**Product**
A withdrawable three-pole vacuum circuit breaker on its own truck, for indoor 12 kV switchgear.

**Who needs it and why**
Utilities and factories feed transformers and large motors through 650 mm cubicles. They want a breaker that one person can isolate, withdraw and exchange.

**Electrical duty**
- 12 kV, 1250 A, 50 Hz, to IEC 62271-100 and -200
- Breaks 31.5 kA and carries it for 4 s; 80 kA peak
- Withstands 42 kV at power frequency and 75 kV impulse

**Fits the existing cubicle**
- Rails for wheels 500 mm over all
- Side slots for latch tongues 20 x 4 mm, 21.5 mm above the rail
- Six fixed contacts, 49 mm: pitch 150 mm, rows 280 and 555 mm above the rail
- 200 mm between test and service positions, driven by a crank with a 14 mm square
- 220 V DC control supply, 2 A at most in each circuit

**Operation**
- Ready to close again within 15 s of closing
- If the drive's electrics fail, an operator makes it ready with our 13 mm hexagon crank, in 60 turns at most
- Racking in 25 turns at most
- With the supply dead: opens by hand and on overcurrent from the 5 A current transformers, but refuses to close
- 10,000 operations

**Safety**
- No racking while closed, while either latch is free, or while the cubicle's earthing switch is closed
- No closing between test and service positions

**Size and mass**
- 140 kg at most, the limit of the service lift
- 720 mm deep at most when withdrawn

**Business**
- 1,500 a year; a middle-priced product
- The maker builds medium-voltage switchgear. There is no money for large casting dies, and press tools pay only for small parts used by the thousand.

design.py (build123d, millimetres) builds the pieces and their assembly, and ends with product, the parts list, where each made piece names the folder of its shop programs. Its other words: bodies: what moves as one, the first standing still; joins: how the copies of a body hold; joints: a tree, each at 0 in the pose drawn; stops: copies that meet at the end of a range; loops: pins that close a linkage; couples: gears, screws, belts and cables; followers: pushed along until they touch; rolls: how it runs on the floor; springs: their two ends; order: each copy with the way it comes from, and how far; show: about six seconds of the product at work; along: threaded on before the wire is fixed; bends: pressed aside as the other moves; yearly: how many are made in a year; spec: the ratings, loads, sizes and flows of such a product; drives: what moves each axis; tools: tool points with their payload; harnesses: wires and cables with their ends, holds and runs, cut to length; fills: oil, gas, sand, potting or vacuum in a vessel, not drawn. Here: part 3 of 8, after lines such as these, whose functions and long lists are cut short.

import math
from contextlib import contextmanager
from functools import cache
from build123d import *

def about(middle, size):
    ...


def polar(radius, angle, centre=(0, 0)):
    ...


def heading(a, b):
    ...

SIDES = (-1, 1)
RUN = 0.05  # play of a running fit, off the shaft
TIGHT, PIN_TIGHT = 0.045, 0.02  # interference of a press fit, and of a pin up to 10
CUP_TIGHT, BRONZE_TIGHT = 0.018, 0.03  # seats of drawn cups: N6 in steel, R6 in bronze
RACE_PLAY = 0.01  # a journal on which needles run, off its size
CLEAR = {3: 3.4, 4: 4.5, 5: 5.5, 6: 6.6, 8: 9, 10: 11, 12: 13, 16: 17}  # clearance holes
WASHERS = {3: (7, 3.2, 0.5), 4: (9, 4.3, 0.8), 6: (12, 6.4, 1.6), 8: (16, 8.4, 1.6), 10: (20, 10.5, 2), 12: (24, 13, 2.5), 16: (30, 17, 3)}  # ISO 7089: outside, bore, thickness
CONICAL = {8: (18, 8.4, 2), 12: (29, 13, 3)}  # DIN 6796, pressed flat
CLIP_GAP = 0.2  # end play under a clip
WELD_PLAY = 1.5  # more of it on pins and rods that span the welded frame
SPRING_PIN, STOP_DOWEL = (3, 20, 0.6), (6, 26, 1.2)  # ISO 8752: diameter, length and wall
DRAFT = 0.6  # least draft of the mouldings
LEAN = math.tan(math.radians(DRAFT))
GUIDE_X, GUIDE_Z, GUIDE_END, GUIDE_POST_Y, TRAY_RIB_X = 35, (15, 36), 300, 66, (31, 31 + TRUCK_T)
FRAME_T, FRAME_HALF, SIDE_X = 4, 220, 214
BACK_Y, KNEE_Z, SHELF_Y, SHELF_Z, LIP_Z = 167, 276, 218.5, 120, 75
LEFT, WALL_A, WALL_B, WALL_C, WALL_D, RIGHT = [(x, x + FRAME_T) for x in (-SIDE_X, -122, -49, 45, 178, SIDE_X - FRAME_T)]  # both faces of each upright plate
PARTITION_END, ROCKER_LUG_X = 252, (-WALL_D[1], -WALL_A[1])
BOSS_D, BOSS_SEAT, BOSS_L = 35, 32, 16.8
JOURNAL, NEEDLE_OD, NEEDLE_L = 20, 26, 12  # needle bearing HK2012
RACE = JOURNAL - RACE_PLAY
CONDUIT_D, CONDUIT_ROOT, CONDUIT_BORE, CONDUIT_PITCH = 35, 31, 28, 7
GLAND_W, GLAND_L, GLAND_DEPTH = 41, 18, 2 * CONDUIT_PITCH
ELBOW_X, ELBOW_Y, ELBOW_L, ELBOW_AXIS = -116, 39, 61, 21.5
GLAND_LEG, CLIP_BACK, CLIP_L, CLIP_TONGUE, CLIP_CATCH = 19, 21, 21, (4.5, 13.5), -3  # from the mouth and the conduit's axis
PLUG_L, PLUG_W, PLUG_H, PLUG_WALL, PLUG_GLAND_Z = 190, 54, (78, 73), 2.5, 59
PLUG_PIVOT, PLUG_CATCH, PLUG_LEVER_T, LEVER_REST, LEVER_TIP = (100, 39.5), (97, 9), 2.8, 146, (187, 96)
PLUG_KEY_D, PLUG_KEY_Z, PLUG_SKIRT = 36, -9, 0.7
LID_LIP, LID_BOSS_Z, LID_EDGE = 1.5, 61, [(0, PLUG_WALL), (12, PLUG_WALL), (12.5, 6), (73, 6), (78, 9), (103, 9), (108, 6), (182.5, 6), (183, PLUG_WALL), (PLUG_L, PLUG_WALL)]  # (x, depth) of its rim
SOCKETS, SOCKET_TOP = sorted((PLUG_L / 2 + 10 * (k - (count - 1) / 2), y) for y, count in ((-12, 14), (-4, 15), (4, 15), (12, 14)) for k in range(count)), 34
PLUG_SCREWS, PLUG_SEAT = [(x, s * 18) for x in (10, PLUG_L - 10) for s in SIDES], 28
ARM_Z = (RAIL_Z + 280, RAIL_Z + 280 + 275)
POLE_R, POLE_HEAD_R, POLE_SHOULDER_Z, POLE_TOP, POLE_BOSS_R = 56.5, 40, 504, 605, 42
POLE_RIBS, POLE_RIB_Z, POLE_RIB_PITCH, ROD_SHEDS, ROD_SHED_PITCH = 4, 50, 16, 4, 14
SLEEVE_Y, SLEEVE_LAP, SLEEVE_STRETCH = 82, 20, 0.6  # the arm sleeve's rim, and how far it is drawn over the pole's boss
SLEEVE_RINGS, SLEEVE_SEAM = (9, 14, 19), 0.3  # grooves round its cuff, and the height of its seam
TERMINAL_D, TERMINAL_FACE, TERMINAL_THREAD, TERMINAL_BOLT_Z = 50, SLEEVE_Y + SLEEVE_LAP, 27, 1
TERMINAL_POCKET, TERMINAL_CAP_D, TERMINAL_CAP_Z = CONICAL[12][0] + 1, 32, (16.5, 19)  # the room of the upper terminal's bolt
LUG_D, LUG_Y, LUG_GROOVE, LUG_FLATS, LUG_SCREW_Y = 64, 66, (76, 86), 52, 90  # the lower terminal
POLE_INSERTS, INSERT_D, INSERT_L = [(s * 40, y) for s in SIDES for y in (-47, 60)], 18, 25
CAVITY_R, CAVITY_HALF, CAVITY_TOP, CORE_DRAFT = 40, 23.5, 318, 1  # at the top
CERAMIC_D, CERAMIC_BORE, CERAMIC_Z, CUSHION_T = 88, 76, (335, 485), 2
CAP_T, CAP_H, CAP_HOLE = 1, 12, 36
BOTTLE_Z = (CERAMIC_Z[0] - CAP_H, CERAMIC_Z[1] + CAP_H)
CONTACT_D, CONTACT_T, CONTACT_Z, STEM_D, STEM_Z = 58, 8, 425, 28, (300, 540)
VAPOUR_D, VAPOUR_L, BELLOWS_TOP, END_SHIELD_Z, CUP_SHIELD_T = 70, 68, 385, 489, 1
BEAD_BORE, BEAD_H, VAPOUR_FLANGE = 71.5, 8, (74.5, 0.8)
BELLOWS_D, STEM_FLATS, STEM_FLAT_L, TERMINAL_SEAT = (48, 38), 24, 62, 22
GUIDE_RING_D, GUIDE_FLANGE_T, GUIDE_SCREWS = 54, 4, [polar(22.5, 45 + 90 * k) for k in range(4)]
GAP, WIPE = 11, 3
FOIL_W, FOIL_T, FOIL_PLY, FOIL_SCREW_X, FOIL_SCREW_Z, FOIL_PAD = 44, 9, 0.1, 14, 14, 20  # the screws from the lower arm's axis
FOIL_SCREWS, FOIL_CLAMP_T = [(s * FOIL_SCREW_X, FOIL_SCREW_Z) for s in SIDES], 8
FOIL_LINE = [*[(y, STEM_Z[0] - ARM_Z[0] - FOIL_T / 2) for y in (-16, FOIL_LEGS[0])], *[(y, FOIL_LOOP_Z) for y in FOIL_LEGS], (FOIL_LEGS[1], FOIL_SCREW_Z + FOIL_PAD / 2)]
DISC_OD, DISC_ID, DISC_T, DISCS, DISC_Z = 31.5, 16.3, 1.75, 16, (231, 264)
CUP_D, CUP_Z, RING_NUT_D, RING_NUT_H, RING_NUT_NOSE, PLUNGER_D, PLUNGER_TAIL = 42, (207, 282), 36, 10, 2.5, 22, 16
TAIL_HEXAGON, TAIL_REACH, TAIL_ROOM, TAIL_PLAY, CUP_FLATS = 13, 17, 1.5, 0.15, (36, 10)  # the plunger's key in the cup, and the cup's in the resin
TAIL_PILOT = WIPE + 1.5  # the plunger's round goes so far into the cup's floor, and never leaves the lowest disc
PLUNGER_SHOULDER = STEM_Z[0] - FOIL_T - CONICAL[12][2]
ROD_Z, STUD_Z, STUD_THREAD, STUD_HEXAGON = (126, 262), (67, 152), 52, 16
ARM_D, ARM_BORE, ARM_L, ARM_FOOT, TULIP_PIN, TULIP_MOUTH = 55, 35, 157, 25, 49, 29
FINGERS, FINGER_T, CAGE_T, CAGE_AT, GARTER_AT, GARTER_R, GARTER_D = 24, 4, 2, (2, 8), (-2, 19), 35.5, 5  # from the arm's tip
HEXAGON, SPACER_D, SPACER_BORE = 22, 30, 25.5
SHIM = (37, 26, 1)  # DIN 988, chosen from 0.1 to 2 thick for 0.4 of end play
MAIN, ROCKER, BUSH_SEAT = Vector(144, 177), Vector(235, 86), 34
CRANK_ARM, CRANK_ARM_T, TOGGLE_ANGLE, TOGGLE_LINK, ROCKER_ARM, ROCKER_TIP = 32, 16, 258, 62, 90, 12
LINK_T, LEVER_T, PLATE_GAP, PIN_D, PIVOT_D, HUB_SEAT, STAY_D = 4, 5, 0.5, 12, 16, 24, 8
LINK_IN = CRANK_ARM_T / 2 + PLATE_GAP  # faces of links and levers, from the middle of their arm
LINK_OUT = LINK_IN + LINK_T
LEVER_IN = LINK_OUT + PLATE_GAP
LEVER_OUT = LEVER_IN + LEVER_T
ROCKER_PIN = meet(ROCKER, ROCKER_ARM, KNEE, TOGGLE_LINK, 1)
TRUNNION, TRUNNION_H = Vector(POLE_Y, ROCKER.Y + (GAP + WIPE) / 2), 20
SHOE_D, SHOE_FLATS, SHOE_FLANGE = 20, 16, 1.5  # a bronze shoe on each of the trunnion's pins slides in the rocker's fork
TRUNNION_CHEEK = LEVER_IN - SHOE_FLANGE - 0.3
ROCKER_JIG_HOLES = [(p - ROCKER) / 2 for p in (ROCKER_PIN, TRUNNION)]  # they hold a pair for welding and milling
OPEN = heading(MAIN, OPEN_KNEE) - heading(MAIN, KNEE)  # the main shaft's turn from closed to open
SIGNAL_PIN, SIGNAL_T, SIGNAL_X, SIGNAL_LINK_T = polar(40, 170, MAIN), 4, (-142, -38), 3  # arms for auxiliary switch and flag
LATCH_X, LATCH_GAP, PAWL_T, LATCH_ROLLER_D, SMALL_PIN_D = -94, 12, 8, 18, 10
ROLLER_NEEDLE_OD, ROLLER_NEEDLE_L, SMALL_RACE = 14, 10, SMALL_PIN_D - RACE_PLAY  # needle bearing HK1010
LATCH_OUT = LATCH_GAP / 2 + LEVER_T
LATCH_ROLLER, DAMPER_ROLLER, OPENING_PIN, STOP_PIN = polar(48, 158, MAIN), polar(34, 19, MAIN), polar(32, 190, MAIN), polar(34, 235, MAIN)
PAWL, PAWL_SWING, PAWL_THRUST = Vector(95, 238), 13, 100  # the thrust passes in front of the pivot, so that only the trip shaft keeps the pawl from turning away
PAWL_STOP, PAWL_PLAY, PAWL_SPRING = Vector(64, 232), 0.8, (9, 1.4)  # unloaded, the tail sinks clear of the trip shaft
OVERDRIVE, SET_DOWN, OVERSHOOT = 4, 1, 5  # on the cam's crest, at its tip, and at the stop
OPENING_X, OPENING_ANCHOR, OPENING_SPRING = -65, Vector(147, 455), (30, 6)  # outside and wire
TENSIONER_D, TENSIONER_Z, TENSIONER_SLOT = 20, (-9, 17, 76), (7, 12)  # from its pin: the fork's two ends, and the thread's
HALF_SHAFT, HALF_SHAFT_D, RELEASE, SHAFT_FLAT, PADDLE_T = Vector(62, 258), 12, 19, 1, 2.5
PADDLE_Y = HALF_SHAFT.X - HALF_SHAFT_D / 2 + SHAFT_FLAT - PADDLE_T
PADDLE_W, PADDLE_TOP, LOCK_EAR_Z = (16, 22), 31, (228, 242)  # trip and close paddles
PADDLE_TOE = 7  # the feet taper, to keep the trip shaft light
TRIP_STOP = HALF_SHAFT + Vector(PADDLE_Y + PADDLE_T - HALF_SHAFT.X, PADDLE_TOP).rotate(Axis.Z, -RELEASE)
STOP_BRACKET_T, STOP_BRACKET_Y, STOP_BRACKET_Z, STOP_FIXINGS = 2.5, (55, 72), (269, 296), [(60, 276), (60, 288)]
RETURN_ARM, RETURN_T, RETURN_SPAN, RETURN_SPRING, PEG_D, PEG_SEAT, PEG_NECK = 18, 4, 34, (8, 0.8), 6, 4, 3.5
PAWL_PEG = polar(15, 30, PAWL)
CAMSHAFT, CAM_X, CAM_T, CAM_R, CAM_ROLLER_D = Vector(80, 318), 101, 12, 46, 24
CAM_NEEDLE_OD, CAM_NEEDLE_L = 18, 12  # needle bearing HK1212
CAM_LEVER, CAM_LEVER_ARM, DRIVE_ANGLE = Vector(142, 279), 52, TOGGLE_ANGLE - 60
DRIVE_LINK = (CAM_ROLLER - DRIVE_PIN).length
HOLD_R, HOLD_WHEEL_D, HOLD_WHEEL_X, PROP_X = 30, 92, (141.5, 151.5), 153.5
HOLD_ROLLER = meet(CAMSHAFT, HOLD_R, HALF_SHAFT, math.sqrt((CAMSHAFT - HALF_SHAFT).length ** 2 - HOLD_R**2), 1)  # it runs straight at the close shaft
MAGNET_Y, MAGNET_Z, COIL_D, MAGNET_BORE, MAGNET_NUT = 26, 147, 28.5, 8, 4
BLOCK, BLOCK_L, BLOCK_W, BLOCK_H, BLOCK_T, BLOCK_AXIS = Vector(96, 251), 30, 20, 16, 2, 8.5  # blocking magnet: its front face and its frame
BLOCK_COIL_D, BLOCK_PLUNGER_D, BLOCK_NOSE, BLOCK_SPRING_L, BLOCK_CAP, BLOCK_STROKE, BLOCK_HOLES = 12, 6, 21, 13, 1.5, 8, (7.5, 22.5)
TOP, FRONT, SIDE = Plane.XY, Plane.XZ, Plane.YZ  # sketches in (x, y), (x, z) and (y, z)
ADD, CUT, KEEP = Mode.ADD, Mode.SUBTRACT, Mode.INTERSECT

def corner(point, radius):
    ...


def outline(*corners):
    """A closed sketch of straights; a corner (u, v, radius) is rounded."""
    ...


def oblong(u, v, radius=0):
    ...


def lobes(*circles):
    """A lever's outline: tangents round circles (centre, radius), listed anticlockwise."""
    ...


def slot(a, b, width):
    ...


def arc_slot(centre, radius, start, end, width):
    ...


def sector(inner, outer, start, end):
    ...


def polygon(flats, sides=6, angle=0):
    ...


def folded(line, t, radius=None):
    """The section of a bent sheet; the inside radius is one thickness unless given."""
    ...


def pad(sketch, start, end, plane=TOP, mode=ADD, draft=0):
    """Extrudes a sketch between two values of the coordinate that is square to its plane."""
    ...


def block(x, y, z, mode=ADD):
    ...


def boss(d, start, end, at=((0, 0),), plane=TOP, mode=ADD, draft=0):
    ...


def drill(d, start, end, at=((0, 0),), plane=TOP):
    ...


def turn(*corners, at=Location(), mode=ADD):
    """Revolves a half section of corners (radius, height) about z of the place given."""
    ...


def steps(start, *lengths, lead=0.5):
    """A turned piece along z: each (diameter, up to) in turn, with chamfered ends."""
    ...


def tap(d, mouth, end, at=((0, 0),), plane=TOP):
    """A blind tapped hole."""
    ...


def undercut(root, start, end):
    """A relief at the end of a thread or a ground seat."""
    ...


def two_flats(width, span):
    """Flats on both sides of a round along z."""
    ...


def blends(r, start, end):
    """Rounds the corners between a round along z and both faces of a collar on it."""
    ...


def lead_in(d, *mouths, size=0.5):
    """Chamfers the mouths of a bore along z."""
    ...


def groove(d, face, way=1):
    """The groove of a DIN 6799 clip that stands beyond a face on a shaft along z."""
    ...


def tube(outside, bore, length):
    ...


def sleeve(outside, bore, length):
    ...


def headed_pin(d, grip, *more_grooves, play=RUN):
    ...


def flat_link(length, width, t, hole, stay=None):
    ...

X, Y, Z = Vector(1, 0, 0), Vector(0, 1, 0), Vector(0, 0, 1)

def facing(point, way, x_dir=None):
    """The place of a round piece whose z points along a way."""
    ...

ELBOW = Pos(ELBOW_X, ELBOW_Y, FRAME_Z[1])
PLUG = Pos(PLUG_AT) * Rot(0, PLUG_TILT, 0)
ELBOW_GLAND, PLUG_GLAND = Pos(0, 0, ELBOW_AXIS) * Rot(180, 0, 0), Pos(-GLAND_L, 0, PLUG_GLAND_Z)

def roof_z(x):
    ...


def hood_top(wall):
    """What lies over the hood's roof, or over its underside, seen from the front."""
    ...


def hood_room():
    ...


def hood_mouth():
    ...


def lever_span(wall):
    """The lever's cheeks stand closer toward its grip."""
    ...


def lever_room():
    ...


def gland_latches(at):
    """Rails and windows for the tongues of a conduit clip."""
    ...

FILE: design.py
def make_conduit_clip():  # its forked web snaps into a groove of the conduit
    wall, top = GLAND_W / 2 + 0.1, GLAND_LEG + 0.05
    half = [(wall, top), (wall, CLIP_CATCH - 0.05), (wall - 0.9, CLIP_CATCH - 0.05), (wall, CLIP_CATCH - 3), (wall + 1.6, CLIP_CATCH - 3), (wall + 1.6, CLIP_BACK)]
    with BuildPart() as clip:
        for tongue, plate in zip(CLIP_TONGUE, (0, CLIP_L)):
            pad(outline(*half, *[(-y, z) for y, z in half[::-1]]), CONDUIT_PITCH, tongue, SIDE, draft=DRAFT)
            pad(oblong(about(0, 2 * wall + 3.2), (top, CLIP_BACK)), CONDUIT_PITCH, plate, SIDE, draft=DRAFT)
        pad(oblong(about(0, CONDUIT_D - 1), (-4, top + 1)), *about(CONDUIT_PITCH, 1.6), SIDE)
        drill(CONDUIT_ROOT + 0.1, 0, CLIP_L, plane=SIDE)
    return clip.part


@cache
def conduit_path():
    start = (ELBOW * Pos(GLAND_DEPTH, 0, ELBOW_AXIS)).position
    last, end = [(PLUG * Pos(x, 0, PLUG_GLAND_Z)).position for x in (-48, GLAND_DEPTH - GLAND_L)]
    bends = [(Vector(-222, start.Y, start.Z), 40), (Vector(-222, 32, 655), 52), (Vector(-146, 27, 655), 70), (last, 80)]
    points = [start, *(p for p, _ in bends), end]
    with BuildLine() as path:
        here = start
        for a, (p, radius), b in zip(points, bends, points[2:]):
            come, go = (p - a).normalized(), (b - p).normalized()
            reach = radius * math.tan(math.radians(come.get_angle(go)) / 2)
            Line(here, p - come * reach)
            TangentArc(p - come * reach, here := p + go * reach, tangent=come)
        Line(here, end)
    return path.wire()


def make_conduit():
    way = conduit_path()
    ribs = round(way.length / CONDUIT_PITCH)
    wave = [(0.13, CONDUIT_ROOT), (0.33, CONDUIT_D), (0.67, CONDUIT_D), (0.87, CONDUIT_ROOT)]

    def ring(rib, d):
        along = way % (rib / ribs)
        return Wire.make_circle(d / 2, Plane(way @ (rib / ribs), along.cross(Y).cross(along), along))

    with BuildPart() as conduit:
        add(Solid.make_loft([ring(0, CONDUIT_ROOT), *(ring(k + u, d) for k in range(ribs) for u, d in wave), ring(ribs, CONDUIT_ROOT)], ruled=True), clean=False)
        sweep(Face(ring(0, CONDUIT_BORE)), way, clean=False, mode=CUT)
    return conduit.part


def make_plug_hood():
    half, high, w, crown = PLUG_W / 2, PLUG_H[0], PLUG_WALL, LEAN * PLUG_W / 2
    with BuildPart() as hood:
        pad(outline((0, 0), (crown, -half, 2.5), (PLUG_L - crown, -half, 2.5), (PLUG_L, 0), (PLUG_L - crown, half, 2.5), (crown, half, 2.5)), 0, high)
        pad(hood_top(w), -half, half, FRONT, CUT)
        pad(slot((0, PLUG_GLAND_Z), (0, 2 * high), GLAND_W) & oblong((-half, half), (0, high)), -GLAND_L, CLIP_L - GLAND_L, SIDE)
        boss(20, *about(0, PLUG_W + 2 * LID_LIP), [PLUG_PIVOT], FRONT)
        pad(outline((-GLAND_L, 0), (crown - GLAND_L, half), (-30, 0), (crown - GLAND_L, -half)), 0, high, mode=CUT)
        add(hood_room(), mode=CUT)
        for s in SIDES:
            pad(outline((s * half, 0), (s * half, PLUG_SEAT), (s * (half + PLUG_SKIRT), PLUG_SEAT - 1), (s * (half + PLUG_SKIRT), 0)), 5, PLUG_L - 5, SIDE)  # skirt
            for x in (24, PLUG_L - 24):  # ribs on which the insert seats
                pad(oblong(about(x, 2.6), (s * 20, s * (half - 1.5))), roof_z(x), PLUG_SEAT, draft=DRAFT)
        pad(hood_top(w) & oblong((10, PLUG_L), (0, high)), -half, half, FRONT, CUT)
        add(hood_mouth(), mode=CUT)
        gland_latches(PLUG_GLAND)
        drill(PLUG_KEY_D, 0, 2 * w, [(0, PLUG_KEY_Z)], SIDE)  # keys the plug to its socket
        drill(6, -PLUG_W, PLUG_W, [PLUG_PIVOT], FRONT)
        pad(slot((PLUG_CATCH[0], -5), PLUG_CATCH, 11), -PLUG_W, PLUG_W, FRONT, CUT)
    return hood.part


def make_plug_lid():  # the insert's screws draw it onto the hood
    high, across_hood = PLUG_H[0], (-PLUG_W, PLUG_W)
    with BuildPart() as inside:
        pad(oblong((-5, PLUG_L + 5), about(0, PLUG_W + 0.1)), high, LID_BOSS_Z, draft=-DRAFT)
        pad(hood_top(PLUG_WALL), *across_hood, FRONT, CUT)
    with BuildPart() as lid:
        pad(oblong((0, PLUG_L), about(0, PLUG_W + 2 * LID_LIP), 3), high, LID_BOSS_Z, draft=DRAFT)
        pad(outline(*[(x, roof_z(x) - deep) for x, deep in LID_EDGE], (PLUG_L, PLUG_H[1]), (0, high)), *across_hood, FRONT, KEEP)
        add(inside.part, mode=CUT)
        block((0, CLIP_L - GLAND_L + 0.2), about(0, GLAND_W + 0.4), (LID_BOSS_Z, high), CUT)
        for x, y in PLUG_SCREWS:
            boss(7.2, roof_z(x) - 1, LID_BOSS_Z, [(x, y)], draft=1)
            boss(2.9, LID_BOSS_Z, roof_z(x) - PLUG_WALL + 0.5, [(x, y)], mode=CUT, draft=DRAFT)
    return lid.part


def make_plug_lever():
    x, z = PLUG_CATCH
    hook = [(x + 6.5, z + 6.5, 6), (x + 6.5, z - 6.5, 6), (78, z - 6.5, 12), (66, z + 1, 0.6), (70, -16.5, 24), (127, -16.5, 28), (130.5, 29, 14)]
    rest, half = roof_z(LEVER_REST), PLUG_W / 2 + LID_LIP + PLUG_LEVER_T + 0.3
    with BuildPart() as grip:
        pad(outline((LEVER_REST, rest), (LEVER_TIP[0], rest + 3), LEVER_TIP, (152, 94, 12)), -half, half, FRONT)
        fillet([e for e in grip.edges() if abs(e.center().Y) > PLUG_W / 2 and e.center().Z > rest + 4 and e.center().X < LEVER_TIP[0] - 1], 3)
    with BuildPart() as lever:
        pad(outline(*hook, (LEVER_TIP[0], 73, 8), (LEVER_TIP[0], rest + 10), (LEVER_REST, rest), (LEVER_REST - 2, rest - 2.5), (63.5, 43.5, 12), (64.5, 27, 14), (80, z + 6.5, 30)), -PLUG_W, PLUG_W, FRONT)
        add(grip.part)
        add(lever_span(PLUG_LEVER_T), mode=KEEP)
        add(lever_room(), mode=CUT)
        drill(13.3, -PLUG_W, PLUG_W, [PLUG_PIVOT], FRONT)
    return lever.part


def make_lever_stud():
    head, neck = PLUG_LEVER_T + 1.2, -PLUG_WALL - LID_LIP - 0.55
    with BuildPart() as stud:
        turn((0, neck - 4), (2.5, neck - 4), (3.35, neck), (2.95, neck), (2.95, 0), (6.5, 0), (6.5, head, 0.5), (0, head))  # barbed inside the hood
        drill(5, head - 2, head)
        block((-4, 4), about(0, 2), (neck - 4, 0), CUT)
    return stud.part


def make_plug_insert():  # 58 sockets in four rows
    with BuildPart() as insert:
        block((3.2, PLUG_L - 3.2), (-24, 24), (PLUG_SEAT - 3, PLUG_SEAT))
        block((15, PLUG_L - 15), (-18, 18), (4, SOCKET_TOP))
        drill(3, 4, 16, SOCKETS)
        drill(4, PLUG_SEAT - 3, PLUG_SEAT, PLUG_SCREWS)
    return insert.part


# ---------------------------------------------------------------- poles
CAP_R = (CERAMIC_D + CERAMIC_BORE) / 4
CAP_LINE = [(CAP_HOLE / 2, CAP_H - CAP_T / 2), (CAP_R, CAP_H - CAP_T / 2), (CAP_R, 0)]
CUP_SHIELD_LINE, DRAW_R = [(STEM_D / 2, CUP_SHIELD_T / 2), (28.5, CUP_SHIELD_T / 2), (28.5, -14)], 3


def upper_terminal_blank(z, mode):
    with BuildPart(mode=Mode.PRIVATE) as blank:
        boss(TERMINAL_D, -24, TERMINAL_FACE, plane=FRONT)
        fillet(blank.edges().group_by(Axis.Y)[0], 5)
        block(about(0, TERMINAL_D), (-TERMINAL_D / 2, TERMINAL_SEAT), (-TERMINAL_D / 2, STEM_Z[1] - ARM_Z[1]), CUT)
        drill(TERMINAL_CAP_D, TERMINAL_CAP_Z[1], TERMINAL_D)
    add(Pos(0, 0, z) * blank.part, mode=mode)


def lower_terminal_blank(z, mode):  # the resin grips its groove, and the flats in it
    r, (near, far) = LUG_D / 2, LUG_GROOVE
    with BuildPart(mode=Mode.PRIVATE) as blank:
        turn((0, LUG_Y), (r, LUG_Y), (r, near), (r - 3, near + 1.5), (r - 3, far - 1.5), (r, far), (r, TERMINAL_FACE), (0, TERMINAL_FACE), at=facing(Vector(), Y))
        for s in SIDES:
            block((-r, r), LUG_GROOVE, (s * LUG_FLATS / 2, s * LUG_D), CUT)
    add(Pos(0, 0, z) * blank.part, mode=mode)


def insert_blank(at, mode):
    r = INSERT_D / 2
    turn((0, 0), (r, 0), (r, 10), (r - 1.5, 11.5), (r - 1.5, 16), (r, 17.5), (r, INSERT_L, 2), (0, INSERT_L), at=at, mode=mode)

def make_pole_body():
    low, high, shoulder, top, roof = [z - SHELF_Z for z in (*ARM_Z, POLE_SHOULDER_Z, POLE_TOP, CAVITY_TOP)]
    rear, base = SLEEVE_Y - 4, 48
    cap = [(CAP_R + CAP_T / 2, CAP_H, DRAW_R + CAP_T), (CAP_R + CAP_T / 2, CUSHION_T, 0), (CERAMIC_D / 2 + CUSHION_T, CUSHION_T, 0)]
    channel = low + FOIL_LINE[-1][1] + 2
    mouth = CAVITY_HALF + channel * math.tan(math.radians(CORE_DRAFT))
    ledge = low - LUG_D / 2 + 10
    under, over = [z - SHELF_Z for z in CERAMIC_Z]
    with BuildPart() as body:
        pad(oblong((-47, 47), (0, rear), 12), 0, low + 8)  # housing of the foil link
        fillet(body.edges().group_by(Axis.Z)[-1], 8)
        with BuildPart(mode=Mode.PRIVATE) as rib:
            for s in SIDES:
                pad(oblong((-51, 51), (52, rear + 4), 14), 0, s * 5, draft=45)
            fillet(rib.edges().filter_by(Plane.XY).group_by(Axis.Z)[1], 2.2)
        with Locations(*[(0, 0, POLE_RIB_Z + POLE_RIB_PITCH * k) for k in range(POLE_RIBS)]):
            add(rib.part)
        with BuildPart(mode=Mode.PRIVATE) as foot:
            pad(oblong((-54, 54), (-62, rear + 2), 15), 0, base)
            turn((0, 0), (100, 0), (100, base - 28), (POLE_R - 8, base), (0, base), mode=KEEP)
            fillet(foot.faces().filter_by(GeomType.CONE).edges().filter_by(lambda e: e.bounding_box().max.Z < base - 1), 3)
        add(foot.part)
        turn((0, 0), (POLE_R - 1, 0), (POLE_R, shoulder, 8), (POLE_HEAD_R + 0.5, shoulder + 16, 14), (POLE_HEAD_R, top, POLE_HEAD_R - 2), (0, top))
        neck = [(0, top - POLE_HEAD_R, POLE_HEAD_R - 0.8), (SLEEVE_Y - 6, high, POLE_BOSS_R)]
        loft([Face(Wire.make_circle(r, Plane((0, y, z), -Z, Y))) for y, z, r in neck])
        turn((0, neck[1][0]), (POLE_BOSS_R, neck[1][0]), (POLE_BOSS_R, TERMINAL_FACE, 2), (0, TERMINAL_FACE), at=facing((0, 0, high), Y, -Z))
        fillet(body.edges().filter_by(GeomType.BSPLINE).filter_by(lambda e: e.center().Z > shoulder and 0 < e.center().Y < POLE_HEAD_R + 5), 4)
        turn((0, 0), (POLE_BOSS_R, 0), (POLE_BOSS_R, TERMINAL_FACE, 2), (0, TERMINAL_FACE), at=facing((0, 0, low), Y, -Z))
        # the rooms of rod, link, interrupter, terminals and inserts
        boss(2 * CAVITY_R, roof, 0, mode=CUT, draft=-CORE_DRAFT)
        with BuildPart(mode=CUT):
            pad(outline((-mouth, 0), (mouth, 0), (CAVITY_HALF, channel, 1.5), (-CAVITY_HALF, channel, 1.5)), 0, rear, FRONT)
            pad(outline((0, 0), (LUG_Y + 1 + ledge * math.tan(math.radians(CORE_DRAFT)), 0), (LUG_Y + 1, ledge), (LUG_Y, ledge), (LUG_Y, channel), (0, channel)), -mouth, mouth, SIDE, KEEP)
        turn((0, roof), (GUIDE_RING_D / 2, roof), (GUIDE_RING_D / 2, under - CAP_H), *[(r, under - z, f) for r, z, f in cap], *[(r, over + z, f) for r, z, f in cap[::-1]], (CAP_HOLE / 2, over + CAP_H), (CAP_HOLE / 2, STEM_Z[1] - SHELF_Z), (0, STEM_Z[1] - SHELF_Z), mode=CUT)
        upper_terminal_blank(high, CUT)
        lower_terminal_blank(low, CUT)
        for x, y in POLE_INSERTS:
            insert_blank(Pos(x, y), CUT)
    return body.part


def make_pole_insert():
    with BuildPart() as insert:
        insert_blank(Location(), ADD)
        tap(10, 0, 18.5)
    return insert.part


def make_upper_terminal():
    with BuildPart() as terminal:
        upper_terminal_blank(0, ADD)
        tap(16, TERMINAL_FACE, TERMINAL_FACE - TERMINAL_THREAD, plane=FRONT)
        drill(CLEAR[12], *about(0, TERMINAL_D))
        drill(TERMINAL_POCKET, TERMINAL_BOLT_Z, TERMINAL_D / 2)
        drill(TERMINAL_CAP_D, *TERMINAL_CAP_Z)
    return terminal.part


def make_terminal_cap():  # keeps the resin off the bolt's conical washer, so that it stays free to spring
    with BuildPart() as cap:
        boss(TERMINAL_CAP_D + 2 * TIGHT, 0, TERMINAL_CAP_Z[1] - TERMINAL_CAP_Z[0])
        chamfer(cap.edges().sort_by(Axis.Z)[0], 0.3)
    return cap.part


def make_lower_terminal():
    with BuildPart() as terminal:
        lower_terminal_blank(0, ADD)
        drill(16, LUG_Y, TERMINAL_FACE, plane=FRONT)  # M16
        drill(CLEAR[8], LUG_Y, TERMINAL_FACE, FOIL_SCREWS, FRONT)
        drill(CONICAL[8][0] + 1, LUG_SCREW_Y, TERMINAL_FACE, FOIL_SCREWS, FRONT)
    return terminal.part


def make_envelope():  # the bead carries the vapour shield
    out, bore, length, bead = CERAMIC_D / 2, CERAMIC_BORE / 2, CERAMIC_Z[1] - CERAMIC_Z[0], CONTACT_Z - CERAMIC_Z[0]
    with BuildPart() as envelope:
        turn((bore, 0), (out, 0), (out, length), (bore, length), (bore, bead), (BEAD_BORE / 2, bead), (BEAD_BORE / 2, bead - BEAD_H), (bore, bead - BEAD_H - 3))
    return envelope.part


def make_cushion():
    r, lip, length = CERAMIC_D / 2, CAP_R + CAP_T / 2, CERAMIC_Z[1] - CERAMIC_Z[0]
    with BuildPart() as cushion:
        turn((lip, 0), (lip, -CUSHION_T), (r + CUSHION_T, -CUSHION_T), (r + CUSHION_T, length + CUSHION_T), (lip, length + CUSHION_T), (lip, length), (r, length), (r, 0))
    return cushion.part


def make_end_cap():  # an edge seal: the thin wall stands on the ceramic, and gives as the two cool from the braze
    with BuildPart() as cap:
        revolve(FRONT * folded(CAP_LINE, CAP_T, DRAW_R), Axis.Z)
    return cap.part


def make_guide_ring():  # brazed under the lower end cap, for the stem guide's screws
    t = BOTTLE_Z[0] - CAVITY_TOP
    with BuildPart() as ring:
        boss(GUIDE_RING_D, 0, t)
        drill(CAP_HOLE, 0, t)
        drill(4, 0, t, GUIDE_SCREWS)
    return ring.part


def make_vapour_shield():  # hangs free in the bead, on a thin flange that is brazed to its top
    flange, t = VAPOUR_FLANGE
    with BuildPart() as shield:
        steps(-VAPOUR_L / 2, (VAPOUR_D, 0), (flange, t), (VAPOUR_D, VAPOUR_L / 2), lead=0.3)
        drill(VAPOUR_D - 3, *about(0, VAPOUR_L))
        lead_in(VAPOUR_D - 3, *about(0, VAPOUR_L), size=0.3)
    return shield.part


def make_cup_shield():  # keeps metal vapour off the bellows and the upper seal
    with BuildPart() as cup:
        revolve(FRONT * folded(CUP_SHIELD_LINE, CUP_SHIELD_T, DRAW_R), Axis.Z)
    return cup.part


def make_bellows():
    return tube(*BELLOWS_D, BELLOWS_TOP - BOTTLE_Z[0] - CAP_T)


def make_contact():
    r = CONTACT_D / 2
    with BuildPart() as contact:
        turn((0, 1), (9, 1), (10, 0), (r, 0, 2.5), (r, CONTACT_T, 1), (8, CONTACT_T), (8, CONTACT_T - 3), (0, CONTACT_T - 3))
        for k in range(4):
            pad(Rot(0, 0, 90 * k) * slot((17, 0), (20, 26), 3), 0, CONTACT_T, mode=CUT)
    return contact.part


def make_moving_contact():  # of the other hand: face to face the petals lie over each other, and the current's loop drives the arc round
    fixed = make_contact()
    with BuildPart() as contact:
        mirror(fixed, Plane.XZ)
    return contact.part


def make_fixed_stem():  # from the contact's back
    foot = CONTACT_Z + CONTACT_T
    length = STEM_Z[1] - foot
    with BuildPart() as stem:
        steps(-2.9, (15.95, 0), (STEM_D - RUN, END_SHIELD_Z + CUP_SHIELD_T - foot), (44, BOTTLE_Z[1] - CAP_T - foot), (CAP_HOLE - RUN, length))
        tap(12, length, length - 30)
    return stem.part


def make_moving_stem():  # its flats keep the bellows from being twisted
    collar, length = BELLOWS_TOP + CUP_SHIELD_T - STEM_Z[0], CONTACT_Z - CONTACT_T - STEM_Z[0]
    with BuildPart() as stem:
        steps(0, (STEM_D - RUN, collar), (38, collar + 6), (STEM_D, length), (15.95, length + 2.9))
        for s in SIDES:
            block((s * STEM_FLATS / 2, s * STEM_D), (-10, 10), (0, STEM_FLAT_L), CUT)
        tap(12, 0, 22)
    return stem.part


def guide_bore():
    with BuildSketch() as bore:
        Circle(STEM_D / 2 + RUN)
        Rectangle(STEM_FLATS + 3 * RUN, 2 * STEM_D, mode=KEEP)
    return bore.sketch


def make_stem_guide():
    top = 29
    with BuildPart() as guide:
        steps(-GUIDE_FLANGE_T, (GUIDE_RING_D, 0), (CAP_HOLE - 0.1, 8), (CAP_HOLE - 1, top))
        pad(guide_bore(), -GUIDE_FLANGE_T, top, mode=CUT)
        drill(CLEAR[4], -GUIDE_FLANGE_T, 0, GUIDE_SCREWS)
    return guide.part


def foil_pack():
    with BuildPart() as pack:
        pad(folded(FOIL_LINE, FOIL_T), -FOIL_W / 2, FOIL_W / 2, SIDE)
    return pack.part


def make_foil_link():  # ninety copper foils, welded solid at both ends; the 110 between hang in a loop that rolls with the stroke
    pack = foil_pack()
    with BuildPart() as link:
        add(pack)
        drill(CLEAR[12], *about(FOIL_LINE[0][1], FOIL_T))
        drill(CLEAR[8], LUG_Y - FOIL_T, LUG_Y, FOIL_SCREWS, FRONT)
    return link.part


def make_foil_clamp():  # draws the link against the lower terminal
    with BuildPart() as clamp:
        pad(oblong(about(0, FOIL_W), about(0, FOIL_PAD), 4), 0, FOIL_CLAMP_T)
        drill(8, 0, FOIL_CLAMP_T, [(s * FOIL_SCREW_X, 0) for s in SIDES])
    return clamp.part


def plunger_blank():
    collar, shoulder = CUP_Z[1] - RING_NUT_H - WIPE - DISC_Z[1], PLUNGER_SHOULDER - DISC_Z[1]
    with BuildPart() as blank:
        steps(DISC_Z[0] - DISC_Z[1] - TAIL_REACH, (PLUNGER_TAIL, 0), (32 - RUN, collar), (PLUNGER_D - RUN, shoulder), (12, STEM_Z[0] - DISC_Z[1] + 18))
        undercut(9.6, shoulder, shoulder + 4)
    return blank.part


def make_wipe_plunger():  # from the top of the disc springs; its hexagon slides in the cup, so that the rod tightens it in the stem to 40 N m
    floor, blank = DISC_Z[0] - DISC_Z[1], plunger_blank()
    with BuildPart() as plunger:
        add(blank)
        pad(polygon(PLUNGER_D) - polygon(TAIL_HEXAGON - TAIL_PLAY), floor - TAIL_REACH, floor - TAIL_PILOT, mode=CUT)
    return plunger.part


def make_disc_stack():  # discs face to face and back to back, as pressed
    each = (DISC_Z[1] - DISC_Z[0]) / DISCS
    cone = each - DISC_T
    outer = [p for k in range(1, DISCS, 2) for p in ((DISC_OD / 2, k * each - cone), (DISC_ID / 2 + 1, k * each), (DISC_OD / 2, k * each + cone))]
    with BuildPart() as stack:
        turn((DISC_ID / 2, cone), (DISC_OD / 2, 0), *outer, (DISC_OD / 2, DISCS * each), (DISC_ID / 2, DISCS * each - cone))
    return stack.part


def cup_blank(z, mode):
    r, length, (flats, high) = CUP_D / 2, CUP_Z[1] - CUP_Z[0], CUP_FLATS
    with BuildPart(mode=Mode.PRIVATE) as blank:
        turn((0, 0), (r, 0, 6), (r, 8), (r - 2, 10), (r - 2, 14), (r, 16), (r, length), (0, length))
        for s in SIDES:
            block((s * flats / 2, s * CUP_D), (-r, r), (0, high), CUT)
    add(Pos(0, 0, z) * blank.part, mode=mode)


def make_spring_cup():
    length, floor = CUP_Z[1] - CUP_Z[0], DISC_Z[0] - CUP_Z[0]
    with BuildPart() as cup:
        cup_blank(0, ADD)
        pad(polygon(TAIL_HEXAGON), floor - TAIL_REACH - TAIL_ROOM, floor, mode=CUT)
        drill(TAIL_HEXAGON - 0.2, floor - TAIL_REACH - 2 * TAIL_ROOM, floor)  # room for the broach's chips
        drill(PLUNGER_TAIL + 0.2, floor - TAIL_PILOT - TAIL_ROOM, floor)
        drill(32, floor, length)
        drill(RING_NUT_D, length - RING_NUT_H, length)  # M36 x 1.5
    return cup.part


def make_ring_nut():  # strikes the plunger's collar and parts the contacts
    with BuildPart() as nut:
        steps(0, (RING_NUT_D - 2, RING_NUT_NOSE), (RING_NUT_D, RING_NUT_H), lead=0.3)
        drill(PLUNGER_D, 0, RING_NUT_H)
        drill(3, 0, RING_NUT_H, [(s * 14, 0) for s in SIDES])
    return nut.part


def stud_blank():
    length = STUD_Z[1] - STUD_Z[0]
    with BuildPart() as blank:
        turn((0, 0), (5, 0), (6, 1), (6, STUD_THREAD), (9, STUD_THREAD), (9, length - 15), (6.5, length - 15), (6.5, length - 9), (9, length - 9), (9, length, 5), (0, length))
        undercut(9.6, STUD_THREAD - 3, STUD_THREAD)
    return blank.part


def make_rod_stud():  # its hexagon is keyed in the resin, and takes the spanner below it
    blank = stud_blank()
    with BuildPart() as stud:
        add(blank)
        pad(polygon(STUD_HEXAGON), 0, STUD_Z[1] - STUD_Z[0], mode=KEEP)
    return stud.part


def make_insulating_rod():
    length, cup, core, shed, stud = ROD_Z[1] - ROD_Z[0], CUP_Z[0] - ROD_Z[0], 14, 32, make_rod_stud()
    sheds = [p for z in [ROD_SHED_PITCH * (k + 1) for k in range(ROD_SHEDS)] for p in ((core, z - 3, 2), (shed, z - 1.5, 1.2), (shed, z + 1.5, 1.2), (core, z + 3, 2))]
    with BuildPart() as rod:
        turn((0, 0), (core, 0, 2), *sheds, (core, cup - 18, 4), (CUP_D / 2 + 5, cup - 4, 6), (CUP_D / 2 + 5, length, 3), (0, length))
        cup_blank(cup, CUT)
        add(Pos(0, 0, STUD_Z[0] - ROD_Z[0]) * stud, mode=CUT)
    return rod.part


def make_trunnion():
    with BuildPart() as trunnion:
        steps(-LEVER_OUT - 1, (PIN_D - RUN, -TRUNNION_CHEEK), (30, TRUNNION_CHEEK), (PIN_D - RUN, LEVER_OUT + 1))
        for s in SIDES:
            block((-15, 15), (s * TRUNNION_H / 2, s * 16), (-TRUNNION_CHEEK, TRUNNION_CHEEK), CUT)
        drill(CLEAR[12], -15, 15, plane=FRONT)  # a nut on each side sets the wipe
    return trunnion.part


def make_contact_arm():
    r, bead = ARM_D / 2, TULIP_PIN / 2
    with BuildPart() as arm:
        turn((CLEAR[16] / 2, 0), (r, 0, 2), (r, ARM_L - 22, 2), (bead - 2, ARM_L - 17), (bead - 2, ARM_L - 11), (bead, ARM_L - 9), (bead, ARM_L - 2), (bead - 2, ARM_L), (ARM_BORE / 2, ARM_L), (ARM_BORE / 2, ARM_FOOT), (CLEAR[16] / 2, ARM_FOOT))
    return arm.part


def make_arm_sleeve():  # stretched over the arm and over the pole's boss
    bore, mouth, neck, bell, end = ARM_D / 2 - SLEEVE_STRETCH, POLE_BOSS_R - SLEEVE_STRETCH, 30.5, 48, 207
    rings = [p for z in SLEEVE_RINGS for p in ((44, z - 1.5, 1), (43.2, z, 0.5), (44, z + 1.5, 1))]
    near = [(44, 0, 2), *rings, (44, 25, 4), (41, 27), (41, 31, 1.5), (38, 32), (38, 36, 1.5), (35, 37), (35, 41, 1.5), (neck, 43, 2)]
    far = [(neck, 148), (32, 149, 0.8), (32, 152), (33.5, 153, 0.8), (33.5, 156), (35, 157, 0.8), (35, 160), (38, 161, 1), (38.5, 167), (bell, 168, 6), (bell, end, 1)]
    with BuildPart() as boot:
        turn(*near, *far, (bell - 3, end), (bell - 3, 171, 3), (35.5, 170), (35, 164), (bore, 155), (bore, 40), (mouth, SLEEVE_LAP + 2), (mouth, 0))
        for s in SIDES:  # the mould's seam on the bell
            pad(outline((s * 38, 167 - SLEEVE_SEAM), (s * (bell + SLEEVE_SEAM), 168 - SLEEVE_SEAM, 6), (s * (bell + SLEEVE_SEAM), end - 2), (s * (bell - 1), end - 2), (s * (bell - 1), 169, 5), (s * 38, 169)), *about(0, 2 * SLEEVE_SEAM), SIDE)
    return boot.part


def make_finger():  # (radius, way from the arm's tip); tulip 49: at rest its nose stands 0.6 inside the fixed contact
    bead, back, waist = TULIP_PIN / 2, GARTER_R - 1.5, 26
    notches = [p for z in CAGE_AT[::-1] for p in ((waist, z + CAGE_T + 0.1), (waist + 1.6, z + CAGE_T + 0.1), (waist + 1.6, z - 0.1), (waist, z - 0.1))]
    with BuildPart() as finger:
        pad(outline((bead - 1.5, -12), (back, -12, 4), (back, TULIP_MOUTH, 2), (bead + 3.5, TULIP_MOUTH), (bead - 0.6, 23, 6), (bead - 0.6, 12.5, 2), *notches[:-1], (bead - 1.5, CAGE_AT[0] - 0.1), (bead - 1.5, -0.4), (bead, -1.9), (bead, -9.1), (bead - 1.5, -10.6)), -FINGER_T / 2, FINGER_T / 2, FRONT)
        drill(GARTER_D + 0.1, -FINGER_T, FINGER_T, [(GARTER_R, z) for z in GARTER_AT], FRONT)
    return finger.part


def make_cage_ring():
    with BuildPart() as ring:
        with BuildSketch():
            Circle(32)
            Circle(TULIP_PIN / 2 + 0.8, mode=CUT)
            with PolarLocations(31.5, FINGERS):
                Rectangle(8, FINGER_T + 0.2, mode=CUT)
        extrude(amount=CAGE_T)
    return ring.part


def make_garter_spring():
    with BuildPart() as spring:
        Torus(GARTER_R, GARTER_D / 2)
    return spring.part


# ---------------------------------------------------------------- main shaft and pole linkage
MAIN_END = SIDE_X - BOSS_L - 0.2  # the hexagon's shoulders
CAM_ENDS = (WALL_C[0] + BOSS_L + 0.2, WALL_D[1] - BOSS_L - 0.2 - SHIM[2])


def hexagon_hole(start, end, angle=0):
    pad(polygon(HEXAGON + RUN, angle=angle), start, end, mode=CUT)


def make_main_shaft():
    with BuildPart() as shaft:
        steps(-MAIN_END - NEEDLE_L, (RACE, MAIN_END + NEEDLE_L), lead=1)
        pad(polygon(HEXAGON), -MAIN_END, MAIN_END)
        blends(RACE / 2, -MAIN_END, MAIN_END)
    return shaft.part


def make_needle_bearing():
    return sleeve(NEEDLE_OD, JOURNAL + 0.03, NEEDLE_L)


def make_shaft_bush():
    bore = SPACER_D / 2
    with BuildPart() as bush:
        turn((bore, -14), (bore + 1.64, -14), (bore + 2, -13), (bore + 2, 0), (21, 0), (21, 2), (bore, 2, 1.8))
        block(about(0, 0.37), (-21, 0), (-14, 2), CUT)  # the joint
    return bush.part


def make_spacer(length):
    return sleeve(SPACER_D - RUN, SPACER_BORE, length)


def make_shaft_arm():
    with BuildPart() as arm:
        pad(lobes(((0, 0), 19), ((CRANK_ARM, 0), 12)), 0, CRANK_ARM_T)
        hexagon_hole(0, CRANK_ARM_T)
        drill(PIN_D, 0, CRANK_ARM_T, [(CRANK_ARM, 0)])
    return arm.part


def make_signal_arm():
    with BuildPart() as arm:
        pad(lobes(((0, 0), 18), (SIGNAL_PIN - MAIN, 8)), 0, SIGNAL_T)
        hexagon_hole(0, SIGNAL_T, TOGGLE_ANGLE)
        drill(6, 0, SIGNAL_T, [SIGNAL_PIN - MAIN])
    return arm.part


def make_latch_lever():  # carries the latch and damper rollers and the opening spring; its slot ends the stroke
    latch, damper, spring, stop = [p - MAIN for p in (LATCH_ROLLER, DAMPER_ROLLER, OPENING_PIN, STOP_PIN)]
    closed = heading(MAIN, STOP_PIN)
    with BuildPart() as lever:
        pad(lobes((damper, 9), (latch, 9), (spring, 12), (stop, 12), (polar(stop.length, closed - OPEN), 11)), 0, LEVER_T)
        hexagon_hole(0, LEVER_T, TOGGLE_ANGLE)
        drill(SMALL_PIN_D, 0, LEVER_T, [latch, damper])
        drill(PIN_D, 0, LEVER_T, [spring])
        pad(arc_slot((0, 0), stop.length, closed - OVERSHOOT + 0.35, closed - OPEN - 0.35, SMALL_PIN_D + 0.4), 0, LEVER_T, mode=CUT)
    return lever.part


def make_latch_sector():  # lies between the latch levers and keeps the pawl off while the breaker is open
    latch = LATCH_ROLLER - MAIN
    with BuildPart() as plate:
        boss(SPACER_D + 4, 0, LATCH_GAP)
        pad(sector(SPACER_D / 2, latch.length + LATCH_ROLLER_D / 2, heading(MAIN, LATCH_ROLLER) + 8, 210), 0, LATCH_GAP)
        hexagon_hole(0, LATCH_GAP, TOGGLE_ANGLE)
        drill(LATCH_ROLLER_D + 1, 0, LATCH_GAP, [latch])
        drill(PIN_D + 0.2, 0, LATCH_GAP, [OPENING_PIN - MAIN])
    return plate.part


def make_link_stay():  # ties a pair of links
    with BuildPart() as stay:
        steps(-LINK_OUT, (STAY_D + PIN_TIGHT, -LINK_IN), (12, LINK_IN), (STAY_D + PIN_TIGHT, LINK_OUT))
    return stay.part


def make_toggle_link():
    return flat_link(TOGGLE_LINK, 24, LINK_T, PIN_D, STAY_D)


def make_drive_link():
    return flat_link(DRIVE_LINK, 23, LINK_T, PIN_D, STAY_D)


def rocker_fork(width):
    fork = TRUNNION - ROCKER
    return slot(fork - fork.normalized() * 7, fork * 1.3, width)


def rocker_blank(gap):
    front, fork = ROCKER_PIN - ROCKER, TRUNNION - ROCKER
    with BuildPart() as blank:
        pad(lobes(((0, 0), 21), (front, ROCKER_TIP)), 0, LEVER_T)
        pad(lobes(((0, 0), 21), (fork - Y * 2, 18)), 0, LEVER_T)  # the lower prong bears the contact force
        drill(HUB_SEAT, 0, LEVER_T)
        drill(PIN_D, 0, LEVER_T, [front])
        drill(CLEAR[6], 0, LEVER_T, ROCKER_JIG_HOLES)
        pad(rocker_fork(gap), 0, LEVER_T, mode=CUT)
    return blank.part


def make_rocker_plate():  # the forks of a pair are milled in line once it is welded
    return rocker_blank(SHOE_FLATS)


def shoe_blank():
    with BuildPart() as blank:
        steps(-SHOE_FLANGE, (SHOE_D, LEVER_T + PLATE_GAP), lead=0.3)
        drill(PIN_D, -SHOE_FLANGE, LEVER_T + PLATE_GAP)
        lead_in(PIN_D, -SHOE_FLANGE, LEVER_T + PLATE_GAP)
    return blank.part


def make_trunnion_shoe():  # spreads half a pole's contact force at 26 MPa; its flange keeps it in the fork
    blank = shoe_blank()
    with BuildPart() as shoe:
        add(blank)
        two_flats(SHOE_FLATS - 2 * RUN, (0, LEVER_T + PLATE_GAP))
    return shoe.part


def make_lever_hub():
    with BuildPart() as hub:
        steps(-LEVER_OUT - 2, (HUB_SEAT - 0.1, -LEVER_IN), (30, LEVER_IN), (HUB_SEAT - 0.1, LEVER_OUT + 2))
        drill(PIVOT_D, -LEVER_OUT - 2, LEVER_OUT + 2)
    return hub.part


def pivot_rod(start, end):
    with BuildPart() as rod:
        steps(start - 4, (PIVOT_D - RUN, end + 4), lead=1)
        groove(PIVOT_D, start, -1)
        groove(PIVOT_D, end)
    return rod.part


def make_rocker_rod():
    return pivot_rod(ROCKER_LUG_X[0] - WELD_PLAY, WALL_D[1])


def make_lever_rod():
    return pivot_rod(0, WALL_D[1] + WELD_PLAY - WALL_C[0])


def make_knee_pin():
    return headed_pin(PIN_D, 2 * LINK_OUT)


def make_lever_pin():
    return headed_pin(PIN_D, 2 * LEVER_OUT)


def make_roller():
    return sleeve(CAM_ROLLER_D, PIN_D, 2 * LINK_IN - 0.2)


def make_cam_roller():  # on needles: a plain pin would cost a fifth of the closing spring's work
    return sleeve(CAM_ROLLER_D, CAM_NEEDLE_OD - CUP_TIGHT, 2 * LINK_IN - 0.2)


def make_cam_bearing():
    return sleeve(CAM_NEEDLE_OD, PIN_D + 0.03, CAM_NEEDLE_L)


def make_cam_pin():
    return headed_pin(PIN_D, 2 * LEVER_OUT, play=RACE_PLAY)


def make_cam_lever():
    with BuildPart() as lever:
        pad(lobes(((0, 0), 18), ((CAM_LEVER_ARM, 0), 11.5)), 0, LEVER_T)
        drill(HUB_SEAT, 0, LEVER_T)
        drill(PIN_D, 0, LEVER_T, [(CAM_LEVER_ARM, 0)])
    return lever.part


# ---------------------------------------------------------------- latches, opening spring and damper
BAY = WALL_B[1] - WALL_A[0] + WELD_PLAY
EYE_X, EYE_WASHER_T = about(OPENING_X, OPENING_SPRING[1] + PLATE_GAP), WASHERS[PIN_D][2]  # the room of the opening spring's eyes
OPENING_GRIP = EYE_X[1] + EYE_WASHER_T - (LATCH_X - LATCH_OUT)
RETURN_OUT = PLATE_GAP + RETURN_T  # from a partition to the outer face of a return lever


def make_latch_roller():
    return sleeve(LATCH_ROLLER_D, ROLLER_NEEDLE_OD - CUP_TIGHT, LATCH_GAP - 2 * CLIP_GAP)


def make_roller_bearing():
    return sleeve(ROLLER_NEEDLE_OD, SMALL_PIN_D + 0.03, ROLLER_NEEDLE_L)


def make_roller_pin():
    return headed_pin(SMALL_PIN_D, 2 * LATCH_OUT, play=RACE_PLAY)


def make_opening_pin():
    return headed_pin(PIN_D, OPENING_GRIP)


def make_bay_pin():
    return headed_pin(SMALL_PIN_D, BAY)


def make_anchor_pin():
    return headed_pin(SMALL_PIN_D, TENSIONER_D)


def tensioner_blank():
    foot, head, top = TENSIONER_Z
    with BuildPart() as blank:
        steps(foot, (TENSIONER_D, head), (10, top), lead=1)
    return blank.part


def make_tensioner():  # its nut on the roof draws up the opening spring, sets the opening speed, and lets the spring down again
    (width, floor), blank = TENSIONER_SLOT, tensioner_blank()
    with BuildPart() as fork:
        add(blank)
        block(about(0, width), about(0, TENSIONER_D), (TENSIONER_Z[0], floor), CUT)
        drill(SMALL_PIN_D, *about(0, TENSIONER_D), plane=SIDE)
    return fork.part


def make_pawl_pin():  # plain between the partitions: 3 kN bend it with 290 MPa
    return headed_pin(PIN_D, BAY)


def make_pawl_sleeve(start, end):  # one on each side keeps the pawl in line
    return sleeve(PIN_D + 3, PIN_D + 0.2, end - start)


def make_pawl():  # its nose stands on the latch roller, its tail under the trip shaft; while open, its flank rides the sector and its tail keeps that shaft half turned
    touch = polar(LATCH_ROLLER_D / 2, PAWL_THRUST, LATCH_ROLLER - PAWL)
    track = (LATCH_ROLLER - MAIN).length + LATCH_ROLLER_D / 2
    flank = [polar(track, angle, MAIN - PAWL).rotate(Axis.Z, PAWL_SWING - 1) for angle in (146, 141, 136)]
    aim, reach = heading(PAWL, HALF_SHAFT), (HALF_SHAFT - PAWL).length - 0.25
    tail = [Vector(u, HALF_SHAFT_D / 2).rotate(Axis.Z, aim) for u in (reach - 10, reach + 2)]
    belly = [(PAWL_STOP - PAWL + Vector(u, -SMALL_PIN_D / 2).rotate(Axis.Z, aim)).rotate(Axis.Z, -PAWL_PLAY) for u in (18, -10)]
    with BuildPart() as pawl:
        pad(outline(corner(polar(6, PAWL_THRUST + 90, touch), 1), corner(polar(2.5, PAWL_THRUST - 90, touch), 0.5), *flank, corner(polar(19, -35), 6), corner(polar(25, 35), 6), corner(polar(14, 105), 10), corner(tail[0], 6), tail[1], belly[0], corner(belly[1], 6)), 0, PAWL_T)
        boss(2 * reach, 0, PAWL_T, mode=KEEP)
        drill(PIN_D, 0, PAWL_T)
        drill(PEG_SEAT, 0, PAWL_T, [PAWL_PEG - PAWL])
    return pawl.part


def front_flat(span, screw=None):
    r = HALF_SHAFT_D / 2
    block((-r, SHAFT_FLAT - r), (-r, r), span, CUT)
    if screw is not None:
        drill(4, -r, r, [(0, screw)], SIDE)


def make_trip_shaft():
    end = WALL_B[1] + RETURN_OUT
    with BuildPart() as shaft:
        steps(LEFT[0] + 1, (HALF_SHAFT_D - RUN, end + 3.5))
        groove(HALF_SHAFT_D, WALL_B[0], -1)
        groove(HALF_SHAFT_D, end)
        for at in MAGNETS[:3]:
            front_flat(about(at.position.X, PADDLE_W[0] + 1), at.position.X)
        front_flat((end - RETURN_T, end + 4))
        pad(Rot(0, 0, heading(HALF_SHAFT, PAWL) + RELEASE) * oblong((0, 8), (-8, 8)), *about(LATCH_X, PAWL_T + 4), mode=CUT)  # lets the pawl's tail through when turned
    return shaft.part


PROP_AIM, PROP_REACH = heading(HALF_SHAFT, HOLD_ROLLER), (HOLD_ROLLER - HALF_SHAFT).length - LATCH_ROLLER_D / 2


def prop_pin_hole(z):
    """It lies square to the roller's blow, where bending doesn't strain the shaft."""
    with Locations(facing(Z * z, polar(1, PROP_AIM + 90), Z)):
        Cylinder(SPRING_PIN[0] / 2, 2 * HALF_SHAFT_D, mode=CUT)


def make_close_shaft():  # plain and round from the paddle to the far end of the prop's bearing
    end = WALL_D[1] + RETURN_OUT
    with BuildPart() as shaft:
        steps(WALL_C[0] - 3.5, (HALF_SHAFT_D - RUN, end + 3.5))
        groove(HALF_SHAFT_D, WALL_C[0], -1)
        groove(HALF_SHAFT_D, end)
        front_flat(about(MAGNETS[3].position.X, PADDLE_W[1] + 1), MAGNETS[3].position.X)
        front_flat((end - RETURN_T, end + 4))
        prop_pin_hole(PROP_X + PAWL_T / 2)
    return shaft.part

def footed_paddle(top):
    y, foot, toe, half = PADDLE_Y + PADDLE_T / 2, PADDLE_T / 2 - 20, MAGNET_Y - 6, PADDLE_W[0] / 2
    with BuildPart() as paddle:
        pad(folded([(y, top), (y, foot), (toe, foot)], PADDLE_T), -half, half, SIDE)
        for s in SIDES:
            pad(outline((s * PADDLE_TOE / 2, toe), (s * half, toe), (s * half, y - 3 * PADDLE_T)), *about(foot, PADDLE_T), mode=CUT)
        drill(CLEAR[4], PADDLE_Y, PADDLE_Y + PADDLE_T, plane=FRONT)
    return paddle.part


def make_release_paddle():
    return footed_paddle(8)


def make_trip_paddle():
    return footed_paddle(PADDLE_TOP)


def make_stop_bracket():  # its screw ends the trip paddle's stroke
    m, (front, rear), x = STOP_BRACKET_T / 2, STOP_BRACKET_Y, MAGNETS[2].position.X
    with BuildPart() as bracket:
        pad(folded([(x - PADDLE_W[0] / 2, rear - m), (WALL_B[0] - m, rear - m), (WALL_B[0] - m, front)], STOP_BRACKET_T), *STOP_BRACKET_Z)
        drill(4, front, rear, [(x, TRIP_STOP.Y)], FRONT)
        drill(CLEAR[4], x, WALL_B[0], STOP_FIXINGS, SIDE)
    return bracket.part


def make_close_paddle():  # the interlock bar rises in front of its ear, and the blocking magnet's plunger lies under its hook
    half, foot, top, root, sheet = PADDLE_W[1] / 2, -51, PADDLE_TOP, 9, (PADDLE_Y, PADDLE_Y + PADDLE_T)
    ear, hook_x = [x - MAGNETS[3].position.X for x in (GUIDE_X - 1, WALL_C[1] + BLOCK_AXIS)]
    low, high, toe = [z - HALF_SHAFT.Y for z in (*LOCK_EAR_Z, BLOCK.Y + BLOCK_PLUNGER_D / 2 + PLATE_GAP)]
    bend, heel, tip = hook_x + 2 * PADDLE_T, HALF_SHAFT.X + root, BLOCK.X - BLOCK_NOSE + 5
    with BuildPart() as paddle:
        pad(folded([(bend, sum(sheet) / 2), (hook_x, sum(sheet) / 2), (hook_x, tip)], PADDLE_T), root, top)
        pad(outline((heel, toe, 1), (tip, toe, 1), (tip, root), (heel, root)), *about(hook_x, PADDLE_T), SIDE)
        pad(outline((tip, root), (tip, top), (heel - 3, top)), *about(hook_x, PADDLE_T), SIDE, CUT)
        pad(outline((-half, foot, 2), (half, foot, 2), (half, top, 2), (bend, top), (bend, root - PADDLE_T), (-half, root - PADDLE_T), (-half, high, 1), (ear, high), (ear, low), (-half, low, 1)), *sheet, FRONT)
        drill(CLEAR[4], *sheet, plane=FRONT)
    return paddle.part
